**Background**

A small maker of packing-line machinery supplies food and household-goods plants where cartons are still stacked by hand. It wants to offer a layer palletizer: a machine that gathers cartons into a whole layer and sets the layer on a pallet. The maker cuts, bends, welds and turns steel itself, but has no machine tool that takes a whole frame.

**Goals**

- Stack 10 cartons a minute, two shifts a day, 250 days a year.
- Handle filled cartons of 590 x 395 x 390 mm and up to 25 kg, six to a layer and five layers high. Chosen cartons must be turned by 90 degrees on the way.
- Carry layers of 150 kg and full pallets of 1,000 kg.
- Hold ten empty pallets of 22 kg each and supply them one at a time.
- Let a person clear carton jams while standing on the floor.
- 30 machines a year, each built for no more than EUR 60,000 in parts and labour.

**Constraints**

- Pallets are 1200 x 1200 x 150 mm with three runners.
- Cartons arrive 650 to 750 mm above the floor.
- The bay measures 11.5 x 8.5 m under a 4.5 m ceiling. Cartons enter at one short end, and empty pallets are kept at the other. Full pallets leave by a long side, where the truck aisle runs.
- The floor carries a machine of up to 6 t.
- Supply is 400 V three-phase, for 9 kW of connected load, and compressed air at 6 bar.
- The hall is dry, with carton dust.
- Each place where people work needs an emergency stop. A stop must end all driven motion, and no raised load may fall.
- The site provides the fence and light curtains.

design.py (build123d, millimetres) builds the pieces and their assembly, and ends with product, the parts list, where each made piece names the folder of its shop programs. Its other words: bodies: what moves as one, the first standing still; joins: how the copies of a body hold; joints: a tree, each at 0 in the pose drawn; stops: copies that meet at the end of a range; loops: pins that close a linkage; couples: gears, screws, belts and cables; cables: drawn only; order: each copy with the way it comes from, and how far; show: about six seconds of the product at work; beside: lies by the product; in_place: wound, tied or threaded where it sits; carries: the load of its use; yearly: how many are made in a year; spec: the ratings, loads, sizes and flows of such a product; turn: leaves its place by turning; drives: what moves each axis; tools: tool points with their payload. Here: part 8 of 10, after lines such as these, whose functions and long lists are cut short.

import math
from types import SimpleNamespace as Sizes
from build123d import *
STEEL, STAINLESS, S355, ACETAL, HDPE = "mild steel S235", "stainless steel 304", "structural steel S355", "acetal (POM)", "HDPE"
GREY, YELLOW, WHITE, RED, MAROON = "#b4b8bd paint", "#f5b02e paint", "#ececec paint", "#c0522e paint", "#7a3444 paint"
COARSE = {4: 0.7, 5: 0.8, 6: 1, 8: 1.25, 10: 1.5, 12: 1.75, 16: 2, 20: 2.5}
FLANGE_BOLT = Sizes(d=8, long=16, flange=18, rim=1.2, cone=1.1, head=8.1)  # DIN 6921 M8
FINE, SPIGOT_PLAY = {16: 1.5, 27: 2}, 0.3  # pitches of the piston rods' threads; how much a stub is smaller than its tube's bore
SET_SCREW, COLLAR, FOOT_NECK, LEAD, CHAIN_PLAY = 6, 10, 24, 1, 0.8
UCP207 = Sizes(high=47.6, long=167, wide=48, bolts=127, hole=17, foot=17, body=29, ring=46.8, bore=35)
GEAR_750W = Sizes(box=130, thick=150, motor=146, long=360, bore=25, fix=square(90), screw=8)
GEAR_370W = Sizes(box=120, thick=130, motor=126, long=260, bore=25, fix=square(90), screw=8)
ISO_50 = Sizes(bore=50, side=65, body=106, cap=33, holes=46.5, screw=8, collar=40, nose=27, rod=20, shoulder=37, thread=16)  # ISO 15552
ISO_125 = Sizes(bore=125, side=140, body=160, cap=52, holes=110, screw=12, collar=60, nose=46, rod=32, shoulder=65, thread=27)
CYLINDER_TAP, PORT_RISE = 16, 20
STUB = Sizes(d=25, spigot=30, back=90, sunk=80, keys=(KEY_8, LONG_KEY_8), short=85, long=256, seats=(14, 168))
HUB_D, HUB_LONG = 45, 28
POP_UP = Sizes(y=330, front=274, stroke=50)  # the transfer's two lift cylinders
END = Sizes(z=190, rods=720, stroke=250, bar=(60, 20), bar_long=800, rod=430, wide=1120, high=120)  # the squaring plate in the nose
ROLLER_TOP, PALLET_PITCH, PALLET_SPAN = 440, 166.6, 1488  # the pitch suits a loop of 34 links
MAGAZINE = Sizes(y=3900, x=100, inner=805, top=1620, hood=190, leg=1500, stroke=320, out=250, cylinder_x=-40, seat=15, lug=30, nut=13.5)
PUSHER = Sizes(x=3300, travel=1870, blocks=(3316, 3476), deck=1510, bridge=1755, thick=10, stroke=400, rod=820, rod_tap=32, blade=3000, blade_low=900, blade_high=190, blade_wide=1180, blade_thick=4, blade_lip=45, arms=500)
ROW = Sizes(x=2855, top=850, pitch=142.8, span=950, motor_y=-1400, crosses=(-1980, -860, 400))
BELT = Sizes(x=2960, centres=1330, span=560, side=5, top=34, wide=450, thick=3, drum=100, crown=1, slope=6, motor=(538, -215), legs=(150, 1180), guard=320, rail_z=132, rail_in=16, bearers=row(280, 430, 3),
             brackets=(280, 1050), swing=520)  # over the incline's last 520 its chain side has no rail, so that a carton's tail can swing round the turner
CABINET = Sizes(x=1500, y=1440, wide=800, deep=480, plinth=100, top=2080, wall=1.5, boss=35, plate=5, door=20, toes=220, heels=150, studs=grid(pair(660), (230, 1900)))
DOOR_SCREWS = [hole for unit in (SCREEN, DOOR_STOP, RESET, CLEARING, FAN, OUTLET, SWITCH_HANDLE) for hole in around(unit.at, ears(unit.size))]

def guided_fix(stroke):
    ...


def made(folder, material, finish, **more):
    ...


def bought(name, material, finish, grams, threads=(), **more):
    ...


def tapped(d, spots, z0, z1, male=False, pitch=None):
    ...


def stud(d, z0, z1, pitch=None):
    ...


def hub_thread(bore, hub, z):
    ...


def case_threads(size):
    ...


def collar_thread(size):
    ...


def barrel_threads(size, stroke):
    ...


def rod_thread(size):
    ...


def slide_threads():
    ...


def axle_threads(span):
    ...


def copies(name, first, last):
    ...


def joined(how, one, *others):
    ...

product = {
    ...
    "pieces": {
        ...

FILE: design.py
        "Buffer anvil": made("buffer_anvil", STEEL, YELLOW),
        "Carriage beam": made("carriage_beam", STEEL, YELLOW),
        "Chain arm": made("chain_arm", STEEL, YELLOW),
        "Anchor block": made("anchor_block", STEEL, "zinc steel"),
        "Cylinder shelf": made("cylinder_shelf", STEEL, YELLOW),
        "Limit flag": made("limit_flag", STEEL, YELLOW),
        "Gate riser": made("gate_riser", STEEL, YELLOW),
        "Gate bearing pad": made("gate_bearing_pad", STEEL, YELLOW),
        "Apron rail": bought("profile rail and carriage 25, standard, 26.5 kN", "bearing steel", "blackened steel", 7060),
        "Apron rail bed": bought("steel-filled epoxy levelling putty, with shims at each screw, 530 g", "epoxy", "dark grey plastic", 530),
        "Apron deck": made("apron_deck", STAINLESS, "stainless steel"),
        "Apron rib": made("apron_rib", STEEL, YELLOW),
        "Apron side": made("apron_side", STEEL, YELLOW),
        "Wide shaft tube": made("wide_shaft_tube", S355, "dark grey paint"),
        "Apron chain": bought("roller chain 08B-1, simplex, 426 pitches, with two extended pins", "steel", "blackened steel", 3780),
        "End cylinder": bought("air cylinder ISO 15552 with flow controls and reed switches, bore 50, stroke 250", "aluminium", "anodised aluminium", 1615, barrel_threads(ISO_50, END.stroke)),
        "End cylinder rod": bought("air cylinder ISO 15552 with flow controls and reed switches, bore 50, stroke 250", "chromed steel C45", "chrome", 990, rod_thread(ISO_50)),
        "Yoke": made("yoke", STEEL, GREY, threads=tapped(ISO_50.thread, [(END.bar_long / 2, 0)], 0, END.bar[1], pitch=FINE[ISO_50.thread])),
        "End plate": made("end_plate", STEEL, GREY),
        "End guide rod": bought("hardened chromed shaft 25 h6 x 430, end threaded M12", "hardened shaft steel", "chrome", 1670, stud(12, 0, -18)),
        "Side plate": made("side_plate", STEEL, YELLOW),
        "Gate shaft": made("gate_shaft", S355, WHITE),
        "Gate stub": made("gate_stub", S355, WHITE),
        "Gate flap": made("gate_flap", STEEL, WHITE),
        "Gate arm": made("gate_arm", STEEL, WHITE),
        "Gate lever": made("gate_lever", STEEL, WHITE),
        "Gate hub": made("gate_hub", STEEL, WHITE),
        "Gate bearing": bought("self-aligning plummer block ball bearing, series 207, shaft 35", "cast iron", "#c4c8cc paint", 1384),
        "Gate bearing ring": bought("self-aligning plummer block ball bearing, series 207, shaft 35", "bearing steel 100Cr6", "bright steel", 216, hub_thread(UCP207.bore, UCP207.ring + 4, (UCP207.body + COLLAR) / 2)),
        "Gate cylinder": bought("ISO air cylinder 63 x 320 with rear eye, rod eye, load-holding valves and reed switches, 1870 N at 6 bar", "aluminium", WHITE, 3000),
        "Gate cylinder rod": bought("ISO air cylinder 63 x 320 with rear eye, rod eye, load-holding valves and reed switches, 1870 N at 6 bar", "chromed steel C45", "chrome", 1500),
        "Pivot screw": bought("shoulder screw 16 x 50, M12", "steel", "blackened steel", 130, stud(12, 0, -18)),
        "Eye screw": bought("shoulder screw 16 x 25, M12", "steel", "blackened steel", 90, stud(12, 0, -18)),
        "Gate bracket": made("gate_bracket", STEEL, WHITE),
        "Clevis boss": made("clevis_boss", STEEL, WHITE),
        "Clevis cheek": made("clevis_cheek", STEEL, WHITE),
        "Stack photocell": bought("photoelectric sensor 24 V, side-looking, M12 plug", "ABS", "black plastic", 70),
        "Side photocell": bought("photoelectric sensor 24 V, side-looking, M12 plug", "ABS", "black plastic", 70),
        "Handle": bought("bow handle 220, front fixing", "PA6", "black plastic", 150),
        "Junction box": bought("junction box 120 x 100 x 130 with terminals and M12 sockets", "aluminium", "#c4c8cc paint", 1200),
        "Stack side": made("stack_side", STEEL, GREY),
        "Exit side": made("exit_side", STEEL, GREY),
        "Exit stop": made("exit_stop", STEEL, YELLOW),
        "Nip bar": made("nip_bar", STEEL, GREY),
        "Cross cap": made("cross_cap", STEEL, GREY),
        "Pallet bed cross": made("pallet_bed_cross", STEEL, GREY),
        "Bed shoe": made("bed_shoe", STEEL, GREY),
        "Short leg": made("short_leg", STEEL, GREY),
        "Drive hanger": made("drive_hanger", STEEL, GREY),
        "Drive guard": made("drive_guard", STEEL, YELLOW),
        "Pallet roller": bought("conveyor roller 76 x 3 x 1488 with sealed ball bearings and double sprocket 10B, 13 teeth", "steel", "zinc steel", 9200),
        "Pallet roller axle": bought("conveyor roller 76 x 3 x 1488 with sealed ball bearings and double sprocket 10B, 13 teeth", "steel", "steel", 3600, axle_threads(PALLET_SPAN)),
        "Pallet loop chain": bought("roller chain 10B-1, simplex, 34 pitches", "steel", "blackened steel", 510),
        "Pallet drive chain": bought("roller chain 10B-1, simplex, 52 pitches", "steel", "blackened steel", 780),
        "Bed gearmotor": bought("bevel geared motor 0.75 kW 400 V, 21:1, keyed shaft 25", "aluminium", "#6d7278 paint", 16000, case_threads(GEAR_750W)),
        "Bed gearmotor output": bought("bevel geared motor 0.75 kW 400 V, 21:1, keyed shaft 25", "steel", "steel", 1700),
        "Sprocket 10B": bought("sprocket 10B-1, 13 teeth, hardened, bore 25, keyway 8", "steel C45", "steel", 340, hub_thread(STUB.d, HUB_D, HUB_LONG / 2)),
        "Photocell mount": made("photocell_mount", STEEL, WHITE),
        "Transfer web": made("transfer_web", STEEL, GREY),
        "Transfer tie": made("transfer_tie", STEEL, GREY),
        "Pallet stop": made("pallet_stop", STEEL, GREY),
        "Transfer track": made("transfer_track", STEEL, GREY),
        "Wear strip": made("wear_strip", HDPE, "black plastic"),
        "Strip sleeve": bought("flanged compression limiter for M6, 10 x 13, flange 16 x 1", "steel", "zinc steel", 6),
        "Narrow shaft tube": made("narrow_shaft_tube", S355, "dark grey paint"),
        "Strand gearmotor": bought("bevel geared motor 0.37 kW 400 V, 20:1, hollow shaft 25", "aluminium", "#6d7278 paint", 10000, case_threads(GEAR_370W)),
        "Strand gearmotor output": bought("bevel geared motor 0.37 kW 400 V, 20:1, hollow shaft 25", "steel", "steel", 800, collar_thread(GEAR_370W)),
        "Transfer chain": bought("roller chain 08B-1, simplex, 212 pitches", "steel", "blackened steel", 1900),
        "Pop up cylinder": bought("guided air cylinder 50 x 50 with load-holding valves and reed switches, 1178 N at 6 bar", "aluminium", "anodised aluminium", 1900, tapped(8, guided_fix(POP_UP.stroke), 0, CYLINDER_TAP)),
        "Pop up cylinder slide": bought("guided air cylinder 50 x 50 with load-holding valves and reed switches, 1178 N at 6 bar", "chromed steel C45", "chrome", 1900, slide_threads()),
        "Feed head web": made("feed_head_web", STEEL, GREY),
        "Feed tail web": made("feed_tail_web", STEEL, GREY),
        "Feed track": made("feed_track", STEEL, GREY),
        "Feed cross": made("feed_cross", STEEL, GREY),
        "Feed leg": made("feed_leg", STEEL, GREY),
        "Feed guide post": made("feed_guide_post", STEEL, GREY),
        "Feed guide": made("feed_guide", STEEL, YELLOW),
        "Outer feed guide": made("feed_guide", STEEL, GREY),
        "Feed flare": made("feed_flare", STEEL, GREY),
        "Feed chain": bought("roller chain 08B-1, simplex, 646 pitches", "steel", "blackened steel", 5850),
        "Pallet": bought("plastic pallet 1200 x 1200 x 150, three runners", "HDPE", "#2f74d8 plastic", 22000, prop=True),
        "Magazine post": made("magazine_post", STEEL, GREY),
        "Magazine sole": made("magazine_sole", STEEL, GREY),
        "Magazine cross": made("magazine_cross", STEEL, GREY),
        "Magazine leg": made("magazine_leg", STEEL, GREY),
        "Lift seat": made("lift_seat", STEEL, GREY),
        "Magazine hood": made("magazine_hood", STEEL, YELLOW),
        "Magazine hood front": made("magazine_hood_front", STEEL, YELLOW),
        "Magazine hood end": made("magazine_hood_end", STEEL, YELLOW),
        "Lift rail": bought("profile rail and carriage 25, standard, 26.5 kN", "bearing steel", "ground steel", 2340),
        "Lift rail bed": bought("steel-filled epoxy levelling putty, with shims at each screw, 170 g", "epoxy", "dark grey plastic", 170),
        "Lift cylinder": bought("air cylinder ISO 15552 with load-holding valves and three reed switches, bore 125, stroke 320", "aluminium", "anodised aluminium", 9000, barrel_threads(ISO_125, MAGAZINE.stroke)),
        "Lift cylinder rod": bought("air cylinder ISO 15552 with load-holding valves and three reed switches, bore 125, stroke 320", "chromed steel C45", "chrome", 4700, rod_thread(ISO_125)),
        "Rod nut M27": bought("thin hexagon nut for a piston rod, M27 x 2", "steel", "zinc steel", 90, tapped(ISO_125.thread, [(0, 0)], 0, MAGAZINE.nut, pitch=FINE[ISO_125.thread])),
        "Fork arm": made("fork_arm", STEEL, YELLOW),
        "Fork back": made("fork_back", STEEL, YELLOW),
        "Fork arm cap": made("fork_arm_cap", STEEL, YELLOW),
        "Fork cheek": made("fork_cheek", STEEL, YELLOW),
        "Finger hanger": made("finger_hanger", STEEL, YELLOW),
        "Pallet lead": made("pallet_lead", STEEL, YELLOW),
        "Finger beam": made("finger_beam", STEEL, GREY),
        "Lift lug": made("lift_lug", STEEL, YELLOW, threads=tapped(ISO_125.thread, [(0, 0)], 0, MAGAZINE.lug, pitch=FINE[ISO_125.thread])),
        "Lug gusset": made("lug_gusset", STEEL, YELLOW),
        "Guide packer": made("guide_packer", STEEL, YELLOW),
        "Corner guide": made("corner_guide", STEEL, YELLOW),
        "Guide flare": made("guide_flare", STEEL, YELLOW),
        "Finger bar": made("finger_bar", STEEL, "zinc steel"),
        "Finger": made("finger", STEEL, "zinc steel"),

        "Finger rail pad": made("finger_rail_pad", STEEL, YELLOW),
        "Finger rail": bought("profile rail and carriage 25, standard, 26.5 kN", "bearing steel", "ground steel", 700),
        "Air cabinet": made("air_cabinet", STEEL, "#aab2ae paint"),
        "Air cabinet top": made("air_cabinet_top", STEEL, "#aab2ae paint"),
        "Nut M10": {"bought": "ISO4032 M10"},
        "Air gauge": bought("panel pressure gauge 100, 0 to 10 bar, back entry through a stud M10", "ABS", "black plastic", 250, stud(10, 0, -15)),
        "Gantry post": made("gantry_post", STEEL, GREY),
        "Gantry sill": made("gantry_sill", STEEL, GREY),
        "Gantry tie": made("gantry_tie", STEEL, GREY),
        "Tie flange": made("tie_flange", STEEL, GREY),
        "Tie beam": made("tie_beam", STEEL, GREY),
        "Gantry beam": made("gantry_beam", STEEL, "#d6d8db paint"),
        "Station pad": made("station_pad", STEEL, GREY),
        "Stop post": made("stop_post", STEEL, GREY),
        "Stop post plug": bought("ribbed plug for tube 50 x 50 x 5", "LDPE", "#b4b8bd plastic", 10),
        "Gantry web": made("gantry_web", STEEL, GREY),
        "Gantry end beam": made("gantry_end_beam", STEEL, GREY),
        "Gantry back beam": made("gantry_back_beam", STEEL, GREY),
        "Post sole": made("post_sole", STEEL, GREY),
        "Conduit tray": made("conduit_tray", STEEL, WHITE),
        "Conduit arm": made("conduit_arm", STEEL, GREY),
        "Air unit stand": made("air_unit_stand", STEEL, GREY),
        "Air service unit": bought("air service unit G1/2: shut-off valve, 24 V dump valve, filter and regulator with gauge", "aluminium", WHITE, 1300),
        "Gusset": made("gusset", STEEL, GREY),
        "Table beam": made("table_beam", STEEL, GREY),
        "Table horn": made("table_horn", STEEL, GREY),
        "Table leg": made("table_leg", STEEL, GREY),
        "Layer table": made("layer_table", STAINLESS, "stainless steel"),
        "Table guide": made("table_guide", STAINLESS, "stainless steel"),
        "Pusher rail": bought("profile rail and carriage 25, standard, 26.5 kN", "bearing steel", "ground steel", 6770),
        "Pusher rail bed": bought("steel-filled epoxy levelling putty, with shims at each screw, 510 g", "epoxy", "dark grey plastic", 510),
        "Pusher chain": bought("roller chain 08B-1, simplex, 390 pitches, with two extended pins", "steel", "blackened steel", 3460),
        "Trolley deck": made("trolley_deck", STEEL, GREY),
        "Trolley bridge": made("trolley_bridge", STEEL, GREY),
        "Trolley beam": made("trolley_beam", STEEL, GREY),
        "Trolley side": made("trolley_side", STEEL, GREY),
        "Blade cylinder": bought("air cylinder ISO 15552 with load-holding valves and reed switches, bore 50, stroke 400", "aluminium", "anodised aluminium", 2150, barrel_threads(ISO_50, PUSHER.stroke)),
        "Blade cylinder rod": bought("air cylinder ISO 15552 with load-holding valves and reed switches, bore 50, stroke 400", "chromed steel C45", "chrome", 1360, rod_thread(ISO_50)),
        "Blade bush": bought("flanged linear ball bush LMK40L, 40 x 60 x 151, 8 kN static", "bearing steel", "bright steel", 1600),
        "Bush bed": bought("steel-filled epoxy casting resin, 25 g", "epoxy resin", "dark grey plastic", 25),
        "Blade guide rod": bought("hardened chromed shaft 40 h6 x 820, end tapped M16", "hardened shaft steel", "chrome", 8040, tapped(16, [(0, 0)], 0, PUSHER.rod_tap)),
        "Blade yoke": made("blade_yoke", STEEL, GREY, threads=tapped(ISO_50.thread, [(END.bar_long / 2, 0)], 0, END.bar[1], pitch=FINE[ISO_50.thread])),
        "Blade arm": made("blade_arm", STEEL, GREY),
        "Pusher blade": made("pusher_blade", STEEL, RED),
        "Row chain side": made("row_chain_side", STEEL, GREY),
        "Row table side": made("row_table_side", STEEL, GREY),
        "Row cross": made("row_cross", STEEL, GREY),
        "Row leg": made("row_leg", STEEL, GREY),
        "Row tie": made("row_tie", STEEL, GREY),
        "Row stretcher": made("row_stretcher", STEEL, GREY),
        "Row skirt": made("row_skirt", STEEL, GREY),
        "Row stop": made("row_stop", STAINLESS, "stainless steel"),
        "Row filler": made("row_filler", STAINLESS, "stainless steel"),
        "Stop tab": made("stop_tab", STEEL, GREY),
        "Arch post": made("arch_post", STEEL, GREY),
        "Arch rib": made("arch_rib", STEEL, GREY),
        "Arch beam": made("arch_beam", STEEL, GREY),
        "Turner shelf": made("turner_shelf", STEEL, GREY),
        "Turner pad": made("turner_pad", STEEL, GREY),
        "Turner plate": made("turner_plate", STAINLESS, "stainless steel"),
        "Steering rail": made("steering_rail", STEEL, GREY),
        "Steering web": made("steering_web", STEEL, GREY),
        "Row guard": made("drive_guard", STEEL, "dark grey paint"),
        "Row roller": bought("conveyor roller 76 x 3 x 950 with sealed ball bearings and double sprocket 10B, 13 teeth", "steel", "zinc steel", 6000),
        "Row roller axle": bought("conveyor roller 76 x 3 x 950 with sealed ball bearings and double sprocket 10B, 13 teeth", "steel", "steel", 2400, axle_threads(ROW.span)),
        "Row loop chain": bought("roller chain 10B-1, simplex, 31 pitches, with offset link", "steel", "blackened steel", 465),
        "Row drive chain": bought("roller chain 10B-1, simplex, 50 pitches, with connecting link", "steel", "blackened steel", 750),
        "Belt drive side": made("belt_drive_side", STEEL, GREY),
        "Belt plain side": made("belt_plain_side", STEEL, GREY),
        "Slider bed": made("slider_bed", STEEL, GREY),
        "Belt bearer": made("belt_bearer", STEEL, GREY),
        "Belt motor hanger": made("belt_motor_hanger", STEEL, GREY),
        "Upper case rim": made("upper_case_rim", STEEL, GREY),
        "Lower case rim": made("lower_case_rim", STEEL, GREY),
        "Sprocket cap": made("sprocket_cap", STEEL, GREY),
        "Belt guard": made("belt_guard", STEEL, YELLOW),
        "Incline head leg": made("incline_head_leg", STEEL, GREY),
        "Incline tail leg": made("incline_tail_leg", STEEL, GREY),
        "Low belt leg": made("low_belt_leg", STEEL, GREY),
        "Belt stretcher": made("belt_stretcher", STEEL, GREY),
        "Rail bracket": made("rail_bracket", STEEL, GREY),
        "Belt rail": made("belt_rail", STAINLESS, "stainless steel"),
        "Short belt rail": made("short_belt_rail", STAINLESS, "stainless steel"),
        "Head drum": bought("crowned belt drum 100 x 560 with sealed ball bearings and sprocket 10B, 13 teeth", "steel", "zinc steel", 5600),
        "Head drum axle": bought("crowned belt drum 100 x 560 with sealed ball bearings and sprocket 10B, 13 teeth", "steel", "steel", 1350, axle_threads(BELT.span)),
        "Tail drum": bought("crowned belt drum 100 x 560 with sealed ball bearings", "steel", "zinc steel", 5500),
        "Tail drum axle": bought("crowned belt drum 100 x 560 with sealed ball bearings", "steel", "steel", 1350, axle_threads(BELT.span)),
        "Incline belt": bought("grip-top conveyor belt 450 x 3 x 2980, closed by a lacing pin", "rubber", "#2c5646 rubber", 4800),
        "Low belt": bought("conveyor belt 450 x 3 x 2980, closed by a lacing pin", "rubber", "#33393c rubber", 4800),
        "Belt chain": bought("roller chain 10B-1, simplex, 86 pitches", "steel", "blackened steel", 1290),
        "Belt gearmotor": bought("bevel geared motor 0.37 kW 400 V, 16:1, keyed shaft 25", "aluminium", "#7a5236 paint", 9500, case_threads(GEAR_370W)),
        "Belt gearmotor output": bought("bevel geared motor 0.37 kW 400 V, 16:1, keyed shaft 25", "steel", "steel", 1500),
        "Cabinet": bought("floor-standing steel enclosure 800 x 2000 x 500 on a plinth with stabiliser feet front and rear, IP54", "steel", "#a4a8a8 paint", 72000, tapped(8, CABINET.studs, CABINET.boss, CABINET.boss - 20)),
        "Cabinet door": bought("enclosure door 800 x 2000 with lift-off hinges, lock, seal and cut-outs", "steel", "#a4a8a8 paint", 38000, tapped(5, DOOR_SCREWS, 0, -6)),
        "Cable gland strip": bought("multi-cable gland strip 620 x 30, push-in", "rubber", "black rubber", 330),
        "Mounting plate": made("mounting_plate", STEEL, WHITE),
        "Wiring duct": bought("slotted wiring duct 40 x 60 x 620 with cover", "PVC", "grey plastic", 330),
        "Terminal strip": bought("terminal strip on a rail, 96 poles with earth bar, 32 A", "PA6", "grey plastic", 1500),
        "Main switch": bought("main switch and circuit breaker, 3 poles, 400 V 32 A, with extension shaft", "PA6", "dark grey plastic", 1100),
        "Isolator handle": bought("door-coupling rotary handle for an 8 mm shaft, padlockable", "PA6", "red plastic", 120),
        "Circuit breaker": bought("circuit breaker, 3 poles, 400 V 16 A", "PA6", "white plastic", 360),
        "Power supply": bought("switching power supply 400 V to 24 V 10 A", "aluminium", "anodised aluminium", 950),
        "Controller": bought("programmable controller 24 V, 32 inputs, 24 outputs, fieldbus", "ABS", "dark grey plastic", 1300),
        "Safety relay": bought("safety relay 24 V, category 3, four two-channel inputs, monitored manual reset, signal output", "PA6", "yellow plastic", 340),
        "Contactor": bought("contactor 400 V 32 A, coil 24 V, with mirror contact", "PA6", "dark grey plastic", 450),
        "Hoist inverter": bought("vector inverter 400 V 4 kW 9.5 A, with heat sink and fan, encoder card and brake chopper", "ABS", "black plastic", 3600),
        "Inverter": bought("inverter 400 V 0.75 kW 2.4 A, with heat sink and fan, and encoder input", "ABS", "black plastic", 1100),
        "Brake relays": bought("relay module 24 V with three brake rectifiers", "PA6", "green plastic", 420),
        "Braking resistor": bought("braking resistor 100 ohm 600 W with thermal cut-out", "aluminium", "anodised aluminium", 2300),
        "Touch screen": bought("touch screen 10 inch, 24 V", "ABS", "black plastic", 1100),
        "Reset button": bought("reset push button 22 mm in a box with fixing ears, 1 NO", "PA6", "blue plastic", 60),
        "Clearing button": bought("spring-return push button 22 mm in a box with fixing ears, 1 NO", "PA6", "white plastic", 60),
        "Filter fan": bought("filter fan 24 V 12 W, 200 x 200", "ABS", "light grey plastic", 800),
        "Outlet filter": bought("outlet filter 200 x 200", "ABS", "light grey plastic", 300),
        "Mains plug": bought("plug IEC 60309, 3P+N+E, 400 V 32 A", "PA6", "red plastic", 300),
        "Carton": bought("filled carton 590 x 395 x 390", "card", "#d9c0a2 paint", 12000, prop=True),
        "Cap screw M8x25": {"bought": "ISO4762 M8x25"},
        "Bolt M16x80": {"bought": "ISO4017 M16x80"},
        "Button screw M5x8": {"bought": "ISO7380 M5x8"},
        "Bolt M10x30": {"bought": "ISO4017 M10x30"},
        "Button screw M8x25": {"bought": "ISO7380 M8x25"},
        "Cap screw M5x10": {"bought": "ISO4762 M5x10"},
        "Bolt M6x10": {"bought": "ISO4017 M6x10"},
        "Bolt M12x35": {"bought": "ISO4017 M12x35"},
        "Cap screw M6x20": {"bought": "ISO4762 M6x20"},
        "Bolt M12x40": {"bought": "ISO4017 M12x40"},
        "Set screw M6x10": {"bought": "ISO4026 M6x10"},
        "Set screw M6x6": {"bought": "ISO4026 M6x6"},
        "Bolt M8x20": {"bought": "ISO4017 M8x20"},
        "Bolt M8x16": {"bought": "ISO4017 M8x16"},
        "Flange bolt M8x16": bought("hex flange bolt M8 x 16, class 8.8, zinc plated, DIN 6921", "steel, class 8.8", "zinc steel", 15.9, stud(FLANGE_BOLT.d, -2 * COARSE[FLANGE_BOLT.d], -FLANGE_BOLT.long)),
        "Cap screw M5x12": {"bought": "ISO4762 M5x12"},
        "Cap screw M6x16": {"bought": "ISO4762 M6x16"},
        "Bolt M12x65": {"bought": "ISO4017 M12x65"},
        "Cap screw M8x20": {"bought": "ISO4762 M8x20"},
        "Cap screw M5x16": {"bought": "ISO4762 M5x16"},
        "Button screw M6x16": {"bought": "ISO7380 M6x16"},
        "Button screw M8x12": {"bought": "ISO7380 M8x12"},
        "Bolt M16x40": {"bought": "ISO4017 M16x40"},
        "Set screw M6x8": {"bought": "ISO4026 M6x8"},
        "Set screw M6x20": {"bought": "ISO4026 M6x20"},
        "Bolt M16x45": {"bought": "ISO4017 M16x45"},
        "Bolt M8x25": {"bought": "ISO4017 M8x25"},
        "Bolt M12x25": {"bought": "ISO4017 M12x25"},
        "Bolt M12x30": {"bought": "ISO4017 M12x30"},
        "Button screw M6x10": {"bought": "ISO7380 M6x10"},
        "Bolt M10x45": {"bought": "ISO4017 M10x45"},
        "Bolt M16x55": {"bought": "ISO4017 M16x55"},
        "Bolt M12x90": {"bought": "ISO4017 M12x90"},
        "Cap screw M10x40": {"bought": "ISO4762 M10x40"},
        "Cap screw M6x25": {"bought": "ISO4762 M6x25"},
        "Cap screw M8x30": {"bought": "ISO4762 M8x30"},
    },
    "bodies": {
        "frame": ["Base rail-1"],
        "hoist": [*copies("Block 35", 1, 4), *copies("Carriage beam", 1, 2), *copies("Head web", 1, 2), "Nose wall-1", *copies("Cylinder shelf", 1, 2),
                  *copies("Head bottom flange", 1, 2), *copies("Head top flange", 1, 2), "Nose top-1", "Short nose top-1", *copies("Cover post", 1, 6), *copies("Gate riser", 1, 2),
                  *copies("Gate bearing pad", 1, 2), *copies("Carriage cheek", 1, 2), *copies("Limit flag", 1, 2), *copies("Tail side", 1, 2), *copies("Tail end", 1, 2),
                  *copies("Chain arm", 1, 2), "Conduit holder-2", *copies("Hoist chain clamp", 3, 4), *copies("Bolt M10x45", 1, 8), *copies("Bolt M12x40", 1, 8),
                  *copies("Apron rail", 1, 2), *copies("Cap screw M6x25", 1, 20), *copies("Rail stop", 1, 4), *copies("Flange bearing", 1, 2), *copies("Washer M12", 1, 10),
                  *copies("Nyloc nut M12", 1, 6), "Brake gearmotor-1", "Motor bracket-1", *copies("Bolt M8x20", 1, 14), *copies("Proximity switch", 1, 2),
                  *copies("Cap screw M5x12", 1, 14), *copies("Idler 08B ring", 1, 2), *copies("Bolt M12x90", 1, 2), *copies("Apron chain", 1, 2), "End cylinder-1",
                  *copies("Cap screw M8x20", 1, 20), *copies("Linear bush", 1, 2), *copies("Cap screw M5x16", 1, 8), *copies("Guided cylinder", 1, 2), "Handle-1",
                  *copies("Button screw M6x16", 1, 2), *copies("Nyloc nut M6", 1, 2), "Near cover-1", "Far cover-1", *copies("Button screw M8x12", 1, 12), "Grommet-1",
                  "Lead grommet-1", "Conduit bush-2", *copies("Tube plug 50", 1, 4), "Valve island-1", "Junction box-2", *copies("Cap screw M5x10", 7, 18),
                  *copies("Cap screw M5x10", 23, 26), *copies("Stack photocell", 1, 2), *copies("Gate bearing", 1, 2), "Gate bracket-1", "Clevis boss-1", "Clevis cheek-1",
                  "Pivot screw-1", "Tapped boss-1", "Torque bush-1", "Bolt M16x55-1", *copies("Take up lug", 1, 2), *copies("Take up block", 1, 2),
                  *copies("Cap screw M10x40", 1, 2), *copies("Apron rail bed", 1, 2), *copies("Chain guide", 1, 2), *copies("Buffer anvil", 1, 4), *copies("Anchor block", 1, 2),
                  *copies("Jack lug", 3, 4), *copies("Lock nut M12", 3, 4), *copies("Bolt M12x65", 3, 4), *copies("Pin keeper", 3, 4), "Pressure regulator-1", "Photocell-1",
                  *copies("Cover strip", 1, 6), *copies("Button screw M6x10", 1, 12), *copies("Tail cap", 1, 2)],
        "near idler": ["Hoist idler-1"],
        "near weight": [*copies("Weight slab", 1, 2), *copies("Weight core", 1, 2), "Weight lug-1", "Hoist chain clamp-1", *copies("Bolt M10x30", 1, 4),
                        *copies("Weight shoe", 1, 4), *copies("Shoe washer", 1, 8), *copies("Button screw M8x25", 1, 8), "Pin keeper-1", *copies("Cap screw M5x10", 19, 20)],
        "far idler": ["Hoist idler-2"],
        "far weight": [*copies("Weight slab", 3, 4), *copies("Weight core", 3, 4), "Weight lug-2", "Hoist chain clamp-2", *copies("Bolt M10x30", 5, 8), *copies("Weight shoe", 5, 8),
                       *copies("Shoe washer", 9, 16), *copies("Button screw M8x25", 9, 16), "Pin keeper-2", *copies("Cap screw M5x10", 21, 22)],
        "apron": [*copies("Block 25", 1, 4), "Apron deck-1", *copies("Apron rib", 1, 5), *copies("Apron side", 1, 2), *copies("Chain clamp", 1, 2),
                  *copies("Cap screw M6x16", 1, 24), *copies("Striker", 1, 4)],
        "apron shaft": ["Wide shaft tube-1", "Short stub-1", "Long stub-1", *copies("Key 8", 1, 2), "Long key 8-1", *copies("Sprocket 08B", 1, 2), *copies("Set screw M6x10", 1, 2),
                        *copies("Flange bearing ring", 1, 2), *copies("Set screw M6x6", 1, 3), "Brake gearmotor output-1"],
        "apron idler 1": ["Idler 08B-1"],
        "apron idler 2": ["Idler 08B-2"],
        "end plate": ["End cylinder rod-1", "Rod nut M16-1", "Yoke-1", "End plate-1", *copies("End guide rod", 1, 2)],
        "near plate": ["Guided cylinder slide-1", "Side plate-1", *copies("Sunk screw M8x20", 1, 2)],
        "far plate": ["Guided cylinder slide-2", "Side plate-2", *copies("Sunk screw M8x20", 3, 4)],
        "gate": ["Gate shaft-1", *copies("Gate arm", 1, 3), "Gate flap-1", *copies("Gate bearing ring", 1, 2), *copies("Set screw M6x6", 4, 5), "Gate lever-1", "Gate hub-1",
                 "Eye screw-1", "Key 10-1", "Set screw M6x10-3", *copies("Gate stub", 1, 2)],
        "gate barrel": ["Gate cylinder-1"],
        "gate rod": ["Gate cylinder rod-1"],
        "hoist shaft": ["Hoist tube-1", "Hoist short stub-1", "Hoist long stub-1", *copies("Hoist bearing ring", 1, 2), *copies("Set screw M6x8", 1, 3), *copies("Key 14", 1, 2),
                        *copies("Hoist sprocket", 1, 2), *copies("Set screw M6x20", 1, 2), "Hoist gearmotor output-1", "Long key 14-1"],
        "transfer": [*copies("Pop up cylinder slide", 1, 2), *copies("Transfer tie", 1, 2), *copies("Transfer web", 1, 2), *copies("Transfer track", 1, 2),
                     *copies("Pallet stop", 1, 2), *copies("Bolt M12x40", 9, 12), *copies("Flange bearing", 3, 4), *copies("Washer M12", 11, 20), *copies("Nyloc nut M12", 7, 16),
                     "Strand gearmotor-1", "Motor bracket-2", *copies("Bolt M8x20", 15, 18), *copies("Idler 08B ring", 3, 8), *copies("Bolt M12x65", 5, 8),
                     *copies("Transfer chain", 1, 2), *copies("Bolt M8x25", 9, 12), "Tapped boss-2", "Torque bush-3", "Bolt M16x55-3", *copies("Bolt M12x90", 3, 4),
                     *copies("Take up lug", 3, 4), *copies("Take up block", 3, 4), *copies("Cap screw M10x40", 3, 4), *copies("Wear strip", 1, 2), *copies("Cap screw M6x20", 1, 4),
                     *copies("Strip sleeve", 1, 4)],
        "transfer shaft": ["Narrow shaft tube-1", "Short stub-2", "Long stub-2", *copies("Key 8", 3, 4), "Long key 8-2", *copies("Sprocket 08B", 3, 4),
                           *copies("Set screw M6x10", 4, 5), *copies("Flange bearing ring", 3, 4), *copies("Set screw M6x6", 6, 8), "Strand gearmotor output-1"],
        "transfer idler 1": ["Idler 08B-3"],
        "transfer idler 2": ["Idler 08B-4"],
        "transfer idler 3": ["Idler 08B-5"],
        "transfer idler 4": ["Idler 08B-6"],
        "transfer snub 1": ["Idler 08B-7"],
        "transfer snub 2": ["Idler 08B-8"],
        "stack drive": ["Bed gearmotor output-1", "Sprocket 10B-1", "Set screw M6x10-6"],
        "stack roller 1": ["Pallet roller-1"],
        "stack roller 2": ["Pallet roller-2"],
        "stack roller 3": ["Pallet roller-3"],
        "stack roller 4": ["Pallet roller-4"],
        "stack roller 5": ["Pallet roller-5"],
        "stack roller 6": ["Pallet roller-6"],
        "stack roller 7": ["Pallet roller-7"],
        "stack roller 8": ["Pallet roller-8"],
        "exit drive": ["Bed gearmotor output-2", "Sprocket 10B-2", "Set screw M6x10-7"],
        "exit roller 1": ["Pallet roller-9"],
        "exit roller 2": ["Pallet roller-10"],
        "exit roller 3": ["Pallet roller-11"],
        "exit roller 4": ["Pallet roller-12"],
        "exit roller 5": ["Pallet roller-13"],
        "exit roller 6": ["Pallet roller-14"],
        "exit roller 7": ["Pallet roller-15"],
        "exit roller 8": ["Pallet roller-16"],
        "exit roller 9": ["Pallet roller-17"],
        "exit roller 10": ["Pallet roller-18"],
        "exit roller 11": ["Pallet roller-19"],
        "exit roller 12": ["Pallet roller-20"],
        "dispenser lift": [*copies("Block 25", 5, 8), "Lift cylinder rod-1", "Rod nut M27-1", "Fork back-1", *copies("Fork arm", 1, 2), *copies("Fork arm cap", 1, 4),
                           *copies("Fork cheek", 1, 2), *copies("Finger hanger", 1, 2), *copies("Finger beam", 1, 2), *copies("Pallet lead", 1, 2), "Lift lug-1",
                           *copies("Lug gusset", 1, 2), *copies("Guide packer", 1, 2), *copies("Corner guide", 1, 2), *copies("Guide flare", 1, 4), *copies("Guided cylinder", 3, 4),
                           *copies("Bolt M8x25", 13, 20), *copies("Cap screw M6x16", 25, 40), *copies("Finger rail pad", 1, 4), *copies("Finger rail", 1, 4),
                           *copies("Cap screw M6x25", 45, 60)],
        "near fingers": ["Guided cylinder slide-3", "Finger bar-1", *copies("Finger", 1, 2), *copies("Bolt M8x20", 27, 28), *copies("Block 25", 9, 10),
                         *copies("Cap screw M6x20", 5, 12)],
        "far fingers": ["Guided cylinder slide-4", "Finger bar-2", *copies("Finger", 3, 4), *copies("Bolt M8x20", 29, 30), *copies("Block 25", 11, 12),
                        *copies("Cap screw M6x20", 13, 20)],
        "feed shaft": ["Narrow shaft tube-2", "Short stub-3", "Long stub-3", *copies("Key 8", 5, 6), "Long key 8-3", *copies("Sprocket 08B", 5, 6), *copies("Set screw M6x10", 8, 9),
                       *copies("Flange bearing ring", 5, 6), *copies("Set screw M6x6", 9, 11), "Strand gearmotor output-2"],
        "feed idler 1": ["Idler 08B-9"],
        "feed idler 2": ["Idler 08B-10"],
        "pusher": [*copies("Block 25", 13, 16), "Trolley deck-1", "Trolley beam-1", *copies("Trolley side", 1, 2), "Trolley bridge-1", "Conduit arm-1", "Blade cylinder-1",
                   *copies("Cap screw M8x20", 21, 24), *copies("Blade bush", 1, 4), *copies("Cap screw M8x25", 1, 16), *copies("Chain clamp", 3, 4),
                   *copies("Cap screw M6x16", 41, 64), *copies("Striker", 5, 8), *copies("Bush bed", 1, 4)],
        "pusher shaft": ["Wide shaft tube-2", "Short stub-4", "Long stub-4", *copies("Key 8", 7, 8), "Long key 8-4", *copies("Sprocket 08B", 7, 8),
                         *copies("Set screw M6x10", 10, 11), *copies("Flange bearing ring", 7, 8), *copies("Set screw M6x6", 12, 14), "Brake gearmotor output-2"],
        "pusher idler 1": ["Idler 08B-11"],
        "pusher idler 2": ["Idler 08B-12"],
        "turner": ["Guided cylinder slide-5", "Turner plate-1", *copies("Sunk screw M8x20", 5, 6)],
        "row drive": ["Bed gearmotor output-3", "Sprocket 10B-3", "Set screw M6x10-12"],
        "row roller 1": ["Row roller-1"],
        "row roller 2": ["Row roller-2"],
        "row roller 3": ["Row roller-3"],
        "row roller 4": ["Row roller-4"],
        "row roller 5": ["Row roller-5"],
        "row roller 6": ["Row roller-6"],
        "row roller 7": ["Row roller-7"],
        "row roller 8": ["Row roller-8"],
        "row roller 9": ["Row roller-9"],
        "row roller 10": ["Row roller-10"],
        "row roller 11": ["Row roller-11"],
        "row roller 12": ["Row roller-12"],
        "row roller 13": ["Row roller-13"],
        "row roller 14": ["Row roller-14"],
        "row roller 15": ["Row roller-15"],
        "row roller 16": ["Row roller-16"],
        "row roller 17": ["Row roller-17"],
        "row roller 18": ["Row roller-18"],
        "row roller 19": ["Row roller-19"],
        "blade lift": ["Blade cylinder rod-1", "Rod nut M16-2", "Blade yoke-1", *copies("Blade arm", 1, 2), "Pusher blade-1", *copies("Blade guide rod", 1, 2),
                       *copies("Washer M16", 9, 10), *copies("Bolt M16x45", 5, 6)],
        "incline drive": ["Belt gearmotor output-1", "Sprocket 10B-4", "Set screw M6x10-13"],
        "incline head drum": ["Head drum-1"],
        "incline tail drum": ["Tail drum-1"],
        "low drive": ["Belt gearmotor output-2", "Sprocket 10B-5", "Set screw M6x10-14"],
        "low head drum": ["Head drum-2"],
        "low tail drum": ["Tail drum-2"],
        "door": ["Cabinet door-1", "Touch screen-1", "Stop station-6", "Stop button-6", "Isolator handle-1", "Filter fan-1", "Outlet filter-1", "Clearing button-1", *copies("Cap screw M5x10", 125, 138),
                 "Reset button-1"],
        "pallet": ["Pallet-1"],
        "next pallet": ["Pallet-2"],
        "layer 1": ["Carton-1"],
        "layer 2": ["Carton-2"],
        "layer 3": ["Carton-3"],
        "layer 4": ["Carton-4"],
        "layer 5": ["Carton-5"],
        "layer 6": ["Carton-6"],
        "carton": ["Carton-7"],
    },
    "joins": [  # the welds are MIG fillets, stitched on sheet, with 309L wire where stainless meets mild steel; screws in tapped holes get thread-locker
        *joined("weld", "Base rail-1", "Base end beam-1", *copies("Base cross beam", 1, 3), "Base flange-1", "Beam end cap-1", "Foot pad-1", "Foot pad-3", "Base rib-1"),
        *joined("weld", "Base rail-2", "Base end beam-1", *copies("Base cross beam", 1, 3), "Base flange-2", "Beam end cap-2", "Foot pad-2", "Foot pad-4", "Base rib-2"),
        *joined("weld", "Base cross beam-1", *copies("Conveyor seat", 1, 2)),
        *joined("weld", "Base cross beam-2", *copies("Conveyor seat", 3, 4)),
        *joined("weld", "Base cross beam-3", *copies("Lift cylinder mount", 1, 2)),
        *joined("weld", "Mast sole-1", "Idler stand-1", "Nut plate-1", "Front post-1", "Rear post-1", "Mast skin-1", "Mast tail-1", "Weight rest-1"),
        *joined("weld", "Idler stand-1", "Jack lug-1"),
        *joined("weld", "Weight rest-1", "Buffer pad-1"),
        *joined("weld", "Front post-1", "Front post cap-1", "Mast skin-1", "Rail pad-1", "Buffer lug-1"),
        *joined("glue", "Rail pad-1", "Hoist rail bed-1"),
        *joined("weld", "Rear post-1", "Rear post cap-1", "Mast skin-1", *copies("Ladder", 1, 2), "Mast tail-1", *copies("Pin sleeve", 1, 3), "Station pad-2"),
        *joined("weld", "Mast skin-1", "Weight guide-1"),
        *joined("weld", "Ladder-1", "Ladder-2", "Weight guide-2"),
        *joined("weld", "Ladder-2", "Weight guide-2"),
        *joined("weld", "Mast tail-1", "Tail flange-1", "Foot pad-5"),
        *joined("weld", "Weight slab-1", *copies("Weight core", 1, 2), "Weight lug-1"),
        *joined("weld", "Weight core-1", "Weight slab-2", "Weight lug-1"),
        *joined("weld", "Weight core-2", "Weight slab-2"),
        *joined("weld", "Weight slab-2", "Weight lug-1"),
        *joined("weld", "Mast sole-2", "Idler stand-2", "Nut plate-2", "Front post-2", "Rear post-2", "Mast skin-2", "Mast tail-2", "Weight rest-2"),
        *joined("weld", "Idler stand-2", "Jack lug-2"),
        *joined("weld", "Weight rest-2", "Buffer pad-2"),
        *joined("weld", "Front post-2", "Front post cap-2", "Mast skin-2", "Rail pad-2", "Buffer lug-2", "Conduit holder-1"),
        *joined("glue", "Rail pad-2", "Hoist rail bed-2"),
        *joined("weld", "Rear post-2", "Rear post cap-2", "Mast skin-2", *copies("Ladder", 3, 4), "Mast tail-2", *copies("Pin sleeve", 4, 6)),
        *joined("weld", "Mast skin-2", "Weight guide-3", "Box pad-1"),
        *joined("weld", "Ladder-3", "Ladder-4", "Weight guide-4"),
        *joined("weld", "Ladder-4", "Weight guide-4"),
        *joined("weld", "Mast tail-2", "Tail flange-2", "Foot pad-6"),
        *joined("weld", "Weight slab-3", *copies("Weight core", 3, 4), "Weight lug-2"),
        *joined("weld", "Weight core-3", "Weight slab-4", "Weight lug-2"),
        *joined("weld", "Weight core-4", "Weight slab-4"),
        *joined("weld", "Weight slab-4", "Weight lug-2"),
        *joined("weld", "Carriage beam-1", *copies("Head web", 1, 2), *copies("Carriage cheek", 1, 2)),
        *joined("weld", "Carriage beam-2", *copies("Head web", 1, 2), *copies("Carriage cheek", 1, 2)),
        *joined("weld", "Head web-1", "Nose wall-1", "Cylinder shelf-1", "Head bottom flange-1", "Head top flange-1", "Nose top-1", "Tail end-1", "Take up lug-1"),
        *joined("glue", "Head web-1", "Apron rail bed-1"),
        *joined("weld", "Head web-2", "Nose wall-1", "Cylinder shelf-2", "Head bottom flange-2", "Head top flange-2", "Short nose top-1", "Tail end-2", "Tapped boss-1",
                "Take up lug-2"),
        *joined("glue", "Head web-2", "Apron rail bed-2"),
        *joined("weld", "Nose wall-1", "Nose top-1"),
        *joined("weld", "Head bottom flange-1", *copies("Cover post", 1, 3), "Carriage cheek-1", "Tail side-1", "Tail end-1", *copies("Cover strip", 1, 3)),
        *joined("weld", "Head top flange-1", *copies("Cover post", 2, 3), "Gate riser-1", "Carriage cheek-1", "Tail side-1", "Tail end-1"),
        *joined("weld", "Head bottom flange-2", *copies("Cover post", 4, 6), "Carriage cheek-2", "Tail side-2", "Tail end-2", *copies("Cover strip", 4, 6)),
        *joined("weld", "Head top flange-2", *copies("Cover post", 5, 6), "Gate riser-2", "Carriage cheek-2", "Tail side-2", "Tail end-2"),
        *joined("weld", "Gate riser-1", "Gate bearing pad-1"),
        *joined("weld", "Gate riser-2", "Gate bearing pad-2"),
        *joined("weld", "Carriage cheek-2", *copies("Limit flag", 1, 2), "Tail side-2", "Chain arm-2", "Conduit holder-2", "Buffer anvil-2", "Buffer anvil-4"),
        *joined("weld", "Chain arm-2", "Jack lug-4"),
        *joined("weld", "Carriage cheek-1", "Tail side-1", "Chain arm-1", "Buffer anvil-1", "Buffer anvil-3"),
        *joined("weld", "Chain arm-1", "Jack lug-3"),
        *joined("weld", "Wide shaft tube-1", "Short stub-1", "Long stub-1"),
        *joined("weld", "Apron deck-1", *copies("Apron rib", 1, 5), *copies("Apron side", 1, 2)),
        *joined("weld", "Apron rib-1", *copies("Apron side", 1, 2)),
        *joined("weld", "Apron rib-2", *copies("Apron side", 1, 2)),
        *joined("weld", "Apron rib-3", *copies("Apron side", 1, 2)),
        *joined("weld", "Apron rib-4", *copies("Apron side", 1, 2)),
        *joined("weld", "Apron rib-5", *copies("Apron side", 1, 2)),
        *joined("weld", "Apron side-2", *copies("Striker", 3, 4)),
        *joined("weld", "Apron side-1", *copies("Striker", 1, 2)),
        *joined("weld", "Yoke-1", "End plate-1"),
        *joined("weld", "Gate shaft-1", *copies("Gate arm", 1, 3), *copies("Gate stub", 1, 2)),
        *joined("weld", "Gate arm-1", "Gate flap-1"),
        *joined("weld", "Gate arm-2", "Gate flap-1"),
        *joined("weld", "Gate arm-3", "Gate flap-1"),
        *joined("weld", "Gate lever-1", "Gate hub-1"),
        *joined("weld", "Gate bracket-1", "Clevis boss-1", "Clevis cheek-1"),
        *joined("weld", "Top beam-1", "Beam end cap-3", "Beam end cap-5", "Soffit-1", *copies("Bearing deck", 1, 2), *copies("Buffer pad", 3, 4)),
        *joined("weld", "Top beam-2", "Beam end cap-4", "Beam end cap-6", "Soffit-1", *copies("Bearing deck", 1, 2)),
        *joined("weld", "Beam end cap-3", "Bearing deck-1"),
        *joined("weld", "Beam end cap-4", "Bearing deck-1"),
        *joined("weld", "Beam end cap-5", "Bearing deck-2"),
        *joined("weld", "Beam end cap-6", "Bearing deck-2"),
        *joined("weld", "Bearing deck-2", "Torque lug-1"),
        *joined("weld", "Hoist tube-1", "Hoist short stub-1", "Hoist long stub-1"),  # MIG butt welds, full penetration; the shaft is then straightened on its journals
        *joined("weld", "Hood-1", "Hood-2", "Hood end-1"),
        *joined("weld", "Transfer tie-1", *copies("Transfer web", 1, 2)),
        *joined("weld", "Transfer tie-2", *copies("Transfer web", 1, 2)),
        *joined("weld", "Transfer web-1", "Transfer track-1", "Pallet stop-1", "Take up lug-3"),
        *joined("weld", "Transfer web-2", "Transfer track-2", "Pallet stop-2", "Tapped boss-2", "Take up lug-4"),
        *joined("weld", "Narrow shaft tube-1", "Short stub-2", "Long stub-2"),
        *joined("weld", "Pallet bed cross-1", *copies("Stack side", 1, 2), "Cross cap-1", "Cross cap-3", *copies("Bed shoe", 1, 2)),
        *joined("weld", "Pallet bed cross-2", *copies("Stack side", 1, 2), "Cross cap-2", "Cross cap-4", *copies("Bed shoe", 3, 4)),
        *joined("weld", "Stack side-1", *copies("Cross cap", 1, 2), "Drive hanger-1"),
        *joined("weld", "Drive hanger-1", "Jack lug-5"),
        *joined("weld", "Stack side-2", *copies("Cross cap", 3, 4)),
        *joined("weld", "Pallet bed cross-3", *copies("Exit side", 1, 2), "Cross cap-5", "Cross cap-7", *copies("Short leg", 1, 2)),
        *joined("weld", "Pallet bed cross-4", *copies("Exit side", 1, 2), "Cross cap-6", "Cross cap-8", *copies("Short leg", 3, 4)),
        *joined("weld", "Exit side-1", *copies("Cross cap", 5, 6), "Exit stop-1", "Drive hanger-2"),
        *joined("weld", "Drive hanger-2", "Jack lug-6"),
        *joined("weld", "Exit side-2", *copies("Cross cap", 7, 8), "Exit stop-1"),
        *joined("weld", "Short leg-1", "Foot plate-1"),
        *joined("weld", "Short leg-2", "Foot plate-2"),
        *joined("weld", "Short leg-3", "Foot plate-3"),
        *joined("weld", "Short leg-4", "Foot plate-4"),
        *joined("weld", "Magazine cross-1", *copies("Magazine post", 1, 2), "Lift seat-1"),
        *joined("weld", "Magazine cross-2", *copies("Magazine post", 1, 2)),
        *joined("weld", "Magazine post-1", "Magazine leg-1", "Magazine sole-1"),
        *joined("glue", "Magazine post-1", "Lift rail bed-1"),
        *joined("weld", "Magazine post-2", "Magazine leg-2", "Magazine sole-2", "Station pad-3"),
        *joined("glue", "Magazine post-2", "Lift rail bed-2"),
        *joined("weld", "Magazine leg-1", "Foot plate-5"),
        *joined("weld", "Magazine leg-2", "Foot plate-6"),
        *joined("weld", "Fork back-1", *copies("Fork arm", 1, 2), "Lift lug-1", *copies("Lug gusset", 1, 2), *copies("Corner guide", 1, 2)),
        *joined("weld", "Fork arm-1", "Fork arm cap-1", "Fork arm cap-3", "Fork cheek-1", "Finger hanger-1", "Guide packer-1", *copies("Finger rail pad", 1, 2)),
        *joined("weld", "Fork arm-2", "Fork arm cap-2", "Fork arm cap-4", "Fork cheek-2", "Finger hanger-2", "Guide packer-2", *copies("Finger rail pad", 3, 4)),
        *joined("weld", "Fork cheek-1", "Finger beam-1"),
        *joined("weld", "Finger hanger-1", "Finger beam-1"),
        *joined("weld", "Fork cheek-2", "Finger beam-2"),
        *joined("weld", "Finger hanger-2", "Finger beam-2"),
        *joined("weld", "Finger beam-1", "Pallet lead-1"),
        *joined("weld", "Finger beam-2", "Pallet lead-2"),
        *joined("weld", "Lift lug-1", *copies("Lug gusset", 1, 2)),
        *joined("weld", "Guide packer-1", "Corner guide-1"),
        *joined("weld", "Guide packer-2", "Corner guide-2"),
        *joined("weld", "Corner guide-1", *copies("Guide flare", 1, 2)),
        *joined("weld", "Corner guide-2", *copies("Guide flare", 3, 4)),
        *joined("weld", "Finger bar-1", *copies("Finger", 1, 2)),
        *joined("weld", "Finger bar-2", *copies("Finger", 3, 4)),
        *joined("weld", "Magazine hood-1", "Magazine hood-2", "Magazine hood front-1", "Magazine hood end-1"),
        *joined("weld", "Magazine hood-2", "Magazine hood front-1", "Magazine hood end-2"),
        *joined("weld", "Magazine hood front-1", *copies("Magazine hood end", 1, 2)),
        *joined("weld", "Air cabinet-1", "Air cabinet top-1", "Valve pad-1"),
        *joined("weld", "Feed cross-1", *copies("Feed head web", 1, 2), "Feed leg-1", "Feed leg-4", "Eye pad-1"),
        *joined("weld", "Feed cross-2", *copies("Feed head web", 1, 2), *copies("Feed tail web", 1, 2), "Feed guide post-1", "Feed guide post-3", "Feed leg-2", "Feed leg-5"),
        *joined("weld", "Feed cross-3", *copies("Feed tail web", 1, 2), "Feed guide post-2", "Feed guide post-4", "Feed leg-3", "Feed leg-6", "Eye pad-2"),
        *joined("weld", "Feed head web-1", "Feed tail web-1", "Feed track-1"),
        *joined("weld", "Feed head web-2", "Feed tail web-2", "Feed track-2", "Tapped boss-3"),
        *joined("weld", "Feed tail web-1", "Feed track-1", "Take up lug-5"),
        *joined("weld", "Feed tail web-2", "Feed track-2", "Take up lug-6"),
        *joined("weld", "Feed guide post-1", "Feed guide-1"),
        *joined("weld", "Feed guide post-2", "Feed guide-1"),
        *joined("weld", "Feed leg-1", "Foot plate-7"),
        *joined("weld", "Feed leg-2", "Foot plate-8"),
        *joined("weld", "Feed leg-3", "Foot plate-9"),
        *joined("weld", "Feed leg-4", "Foot plate-10"),
        *joined("weld", "Feed leg-5", "Foot plate-11"),
        *joined("weld", "Feed leg-6", "Foot plate-12"),
        *joined("weld", "Narrow shaft tube-2", "Short stub-3", "Long stub-3"),
        *joined("weld", "Gantry post-1", "Gantry sill-1", "Gantry tie-1", "Gantry tie-3", "Table beam-1", "Gantry beam-1", "Gusset-1", "Post sole-1", "Tie beam-1"),
        *joined("weld", "Tie beam-1", "Tie flange-1"),
        *joined("weld", "Gantry post-3", "Gantry sill-1", "Gantry tie-2", "Gantry beam-1", "Gusset-3", "Station pad-1", "Post sole-3", "Eye pad-4"),
        *joined("weld", "Gantry post-2", "Gantry sill-2", "Gantry tie-1", "Gantry tie-3", "Table beam-2", "Gantry beam-2", "Gusset-2", "Post sole-2", "Tie beam-2"),
        *joined("weld", "Tie beam-2", "Tie flange-2"),
        *joined("weld", "Gantry post-4", "Gantry sill-2", "Gantry tie-2", "Gantry beam-2", "Gusset-4", "Post sole-4"),
        *joined("weld", "Gantry sill-1", "Table leg-1", "Air unit stand-1", *copies("Tapped boss", 4, 5)),
        *joined("weld", "Gantry sill-2", "Table leg-2"),
        *joined("weld", "Table leg-1", "Table beam-1"),
        *joined("weld", "Table leg-2", "Table beam-2"),
        *joined("weld", "Table beam-1", *copies("Gantry tie", 4, 5)),
        *joined("weld", "Table beam-2", *copies("Gantry tie", 4, 5)),
        *joined("weld", "Gantry tie-3", *copies("Table horn", 1, 3), "Layer table-1"),
        *joined("weld", "Gantry tie-4", "Layer table-1"),
        *joined("weld", "Gantry tie-5", "Layer table-1"),
        *joined("weld", "Table horn-1", "Layer table-1"),
        *joined("weld", "Table horn-2", "Layer table-1"),
        *joined("weld", "Table horn-3", "Layer table-1"),
        *joined("weld", "Layer table-1", *copies("Table guide", 1, 2)),
        *joined("weld", "Gantry beam-1", "Gusset-1", "Gusset-3", "Gantry web-1"),
        *joined("weld", "Gantry beam-2", "Gusset-2", "Gusset-4", "Gantry web-2", "Conduit tray-1", "Valve pad-2"),
        *joined("weld", "Gantry web-1", "Gantry end beam-1", "Gantry back beam-1", "Take up lug-7"),
        *joined("glue", "Gantry web-1", "Pusher rail bed-1"),
        *joined("weld", "Gantry web-2", "Gantry end beam-1", "Gantry back beam-1", "Tapped boss-6", "Take up lug-8"),
        *joined("glue", "Gantry web-2", "Pusher rail bed-2"),
        *joined("weld", "Wide shaft tube-2", "Short stub-4", "Long stub-4"),
        *joined("weld", "Row cross-1", "Row chain side-1", "Row table side-1", "Cross cap-9", "Row leg-1", "Row leg-4", "Row skirt-1"),
        *joined("weld", "Row cross-2", "Row chain side-1", "Row table side-1", "Cross cap-10", "Row leg-2", "Row leg-5", "Row skirt-1"),
        *joined("weld", "Row cross-3", "Row chain side-1", "Row table side-1", "Cross cap-11", "Row leg-3", "Row leg-6"),
        *joined("weld", "Row chain side-1", *copies("Cross cap", 9, 11), "Drive hanger-3", "Stop tab-2", *copies("Turner pad", 1, 2), "Steering web-1"),
        *joined("weld", "Drive hanger-3", "Jack lug-7"),
        *joined("weld", "Row table side-1", "Stop tab-1", *copies("Arch post", 1, 2), *copies("Arch rib", 1, 2)),
        *joined("weld", "Row leg-1", "Row stretcher-1", "Row skirt-1", "Foot plate-13"),
        *joined("weld", "Row leg-4", "Row stretcher-1", "Foot plate-16"),
        *joined("weld", "Row leg-2", "Row stretcher-2", "Row skirt-1", "Foot plate-14", "Row tie-1"),
        *joined("weld", "Row leg-5", "Row stretcher-2", "Foot plate-17", "Row tie-2"),
        *joined("weld", "Row leg-3", "Row stretcher-3", "Foot plate-15"),
        *joined("weld", "Row leg-6", "Row stretcher-3", "Foot plate-18"),
        *joined("weld", "Arch post-1", "Arch beam-1", "Gusset-5"),
        *joined("weld", "Arch post-2", "Arch beam-1"),
        *joined("weld", "Arch beam-1", "Gusset-5"),
        *joined("weld", "Steering web-1", "Steering rail-1"),
        *joined("weld", "Trolley deck-1", "Trolley beam-1", *copies("Trolley side", 1, 2)),
        *joined("glue", "Trolley deck-1", *copies("Bush bed", 1, 2)),
        *joined("weld", "Trolley beam-1", *copies("Trolley side", 1, 2), "Conduit arm-1"),
        *joined("weld", "Trolley side-1", "Trolley bridge-1", *copies("Striker", 5, 6)),
        *joined("weld", "Trolley side-2", "Trolley bridge-1", *copies("Striker", 7, 8)),
        *joined("glue", "Trolley bridge-1", *copies("Bush bed", 3, 4)),
        *joined("weld", "Blade yoke-1", *copies("Blade arm", 1, 2)),
        *joined("weld", "Blade arm-1", "Pusher blade-1"),
        *joined("weld", "Blade arm-2", "Pusher blade-1"),
        *joined("weld", "Belt bearer-1", "Belt drive side-1", "Belt plain side-1", "Slider bed-1"),
        *joined("weld", "Belt bearer-2", "Belt drive side-1", "Belt plain side-1", "Slider bed-1"),
        *joined("weld", "Belt bearer-3", "Belt drive side-1", "Belt plain side-1", "Slider bed-1"),
        *joined("weld", "Belt drive side-1", "Rail bracket-1", "Rail bracket-3", "Incline head leg-1", "Incline tail leg-1", "Upper case rim-1", "Lower case rim-1",
                "Take up lug-9"),
        *joined("weld", "Belt plain side-1", "Rail bracket-2", "Rail bracket-4", "Incline head leg-2", "Incline tail leg-2", "Take up lug-10"),
        *joined("weld", "Incline head leg-1", "Belt stretcher-1", "Foot plate-19"),
        *joined("weld", "Incline head leg-2", "Belt stretcher-1", "Foot plate-21"),
        *joined("weld", "Incline tail leg-1", "Belt stretcher-2", "Foot plate-20"),
        *joined("weld", "Incline tail leg-2", "Belt stretcher-2", "Foot plate-22"),
        *joined("weld", "Belt bearer-4", "Belt drive side-2", "Belt plain side-2", "Slider bed-2"),
        *joined("weld", "Belt bearer-5", "Belt drive side-2", "Belt plain side-2", "Slider bed-2"),
        *joined("weld", "Belt bearer-6", "Belt drive side-2", "Belt plain side-2", "Slider bed-2"),
        *joined("weld", "Belt drive side-2", "Rail bracket-5", "Rail bracket-7", "Low belt leg-1", "Low belt leg-3", "Upper case rim-2", "Lower case rim-2", "Take up lug-11"),
        *joined("weld", "Belt plain side-2", "Rail bracket-6", "Rail bracket-8", "Low belt leg-2", "Low belt leg-4", "Take up lug-12", "Stop post-2"),
        *joined("weld", "Rail bracket-5", "Belt rail-2"),
        *joined("weld", "Rail bracket-7", "Belt rail-2"),
        *joined("weld", "Rail bracket-6", "Belt rail-3"),
        *joined("weld", "Rail bracket-8", "Belt rail-3"),
        *joined("weld", "Low belt leg-1", "Belt stretcher-3", "Foot plate-23"),
        *joined("weld", "Low belt leg-2", "Belt stretcher-3", "Foot plate-25"),
        *joined("weld", "Low belt leg-3", "Belt stretcher-4", "Foot plate-24"),
        *joined("weld", "Low belt leg-4", "Belt stretcher-4", "Foot plate-26"),
        *joined("press", "Tube plug 50-1", "Gate riser-1"),
        *joined("press", "Tube plug 50-2", "Gate riser-2"),
        *joined("press", "Tube plug 50-3", "Gate riser-1"),
        *joined("press", "Tube plug 50-4", "Gate riser-2"),
        *joined("press", "Tube plug 80-1", "Exit stop-1"),
        *joined("press", "Tube plug 80-2", "Exit stop-1"),
        *joined("weld", "Exit stop-1", "Nip bar-1", "Stop post-1"),
        *joined("press", "Stop post-1", "Stop post plug-1"),
        *joined("press", "Stop post-2", "Stop post plug-2"),
        *joined("press", "Tube plug 100-1", "Magazine leg-1"),
        *joined("press", "Tube plug 100-2", "Magazine leg-2"),
        *joined("press", "Tube plug 80-3", "Feed cross-1"),
        *joined("press", "Tube plug 80-4", "Feed cross-2"),
        *joined("press", "Tube plug 80-5", "Feed cross-3"),
        *joined("press", "Tube plug 80-6", "Feed cross-1"),
        *joined("press", "Tube plug 80-7", "Feed cross-2"),
        *joined("press", "Tube plug 80-8", "Feed cross-3"),
        *joined("press", "Tube plug 40-1", "Feed guide-1"),
        *joined("press", "Tube plug 40-2", "Feed guide-1"),
        *joined("press", "Tube plug 100x150-1", "Gantry beam-1"),
        *joined("press", "Tube plug 100x150-2", "Gantry beam-2"),
        *joined("press", "Tube plug 100x150-3", "Gantry beam-1"),
        *joined("press", "Tube plug 100x150-4", "Gantry beam-2"),
        *joined("press", "Tube plug 50x100-1", "Gantry back beam-1"),
        *joined("press", "Tube plug 50x100-2", "Gantry back beam-1"),
        *joined("press", "Tube plug 80-9", "Table beam-1"),
        *joined("press", "Tube plug 80-10", "Table beam-2"),
        *joined("press", "Tube plug 80-11", "Table horn-1"),
        *joined("press", "Tube plug 80-12", "Table horn-2"),
        *joined("press", "Tube plug 80-13", "Table horn-3"),
        *joined("press", "Tube plug 50x100-3", "Arch beam-1"),
        *joined("press", "Tube plug 50x100-4", "Arch beam-1"),
        *joined("press", "Tube plug 50-5", "Incline head leg-1"),
        *joined("press", "Tube plug 50-6", "Incline head leg-2"),
        *joined("press", "Tube plug 50-7", "Incline tail leg-1"),
        *joined("press", "Tube plug 50-8", "Incline tail leg-2"),
        *joined("press", "Tube plug 50-9", "Low belt leg-1"),
        *joined("press", "Tube plug 50-10", "Low belt leg-2"),
        *joined("press", "Tube plug 50-11", "Low belt leg-3"),
        *joined("press", "Tube plug 50-12", "Low belt leg-4"),
        *joined("rests", "Carton-11", "Carton-8"),
        *joined("rests", "Carton-12", "Carton-9"),
        *joined("rests", "Carton-13", "Carton-10"),
        *joined("rests", "Carton-14", "Carton-11"),
        *joined("rests", "Carton-15", "Carton-12"),
        *joined("rests", "Carton-16", "Carton-13"),
        *joined("rests", "Carton-17", "Carton-14"),
        *joined("rests", "Carton-18", "Carton-15"),
        *joined("rests", "Carton-19", "Carton-16"),
        *joined("rests", "Carton-20", "Carton-17"),
        *joined("rests", "Carton-21", "Carton-18"),
        *joined("rests", "Carton-22", "Carton-19"),
        *joined("press", "Motor bracket-1", "Torque bush-1"),
        *joined("press", "Motor bracket-2", "Torque bush-3"),
        *joined("press", "Motor bracket-3", "Torque bush-4"),
        *joined("press", "Motor bracket-4", "Torque bush-5"),
        *joined("weld", "Outer feed guide-1", *copies("Feed guide post", 3, 4), "Feed flare-1"),
        *joined("press", "Outer feed guide-1", *copies("Tube plug 40", 3, 4)),
        *joined("press", "Hoist motor plate-1", "Torque bush-2"),
        *joined("rests", "Parking pin-1", "Pin sleeve-1"),
        *joined("rests", "Parking pin-2", "Pin sleeve-4"),
        *joined("weld", "Row stop-1", "Row filler-1", "Eye pad-3"),
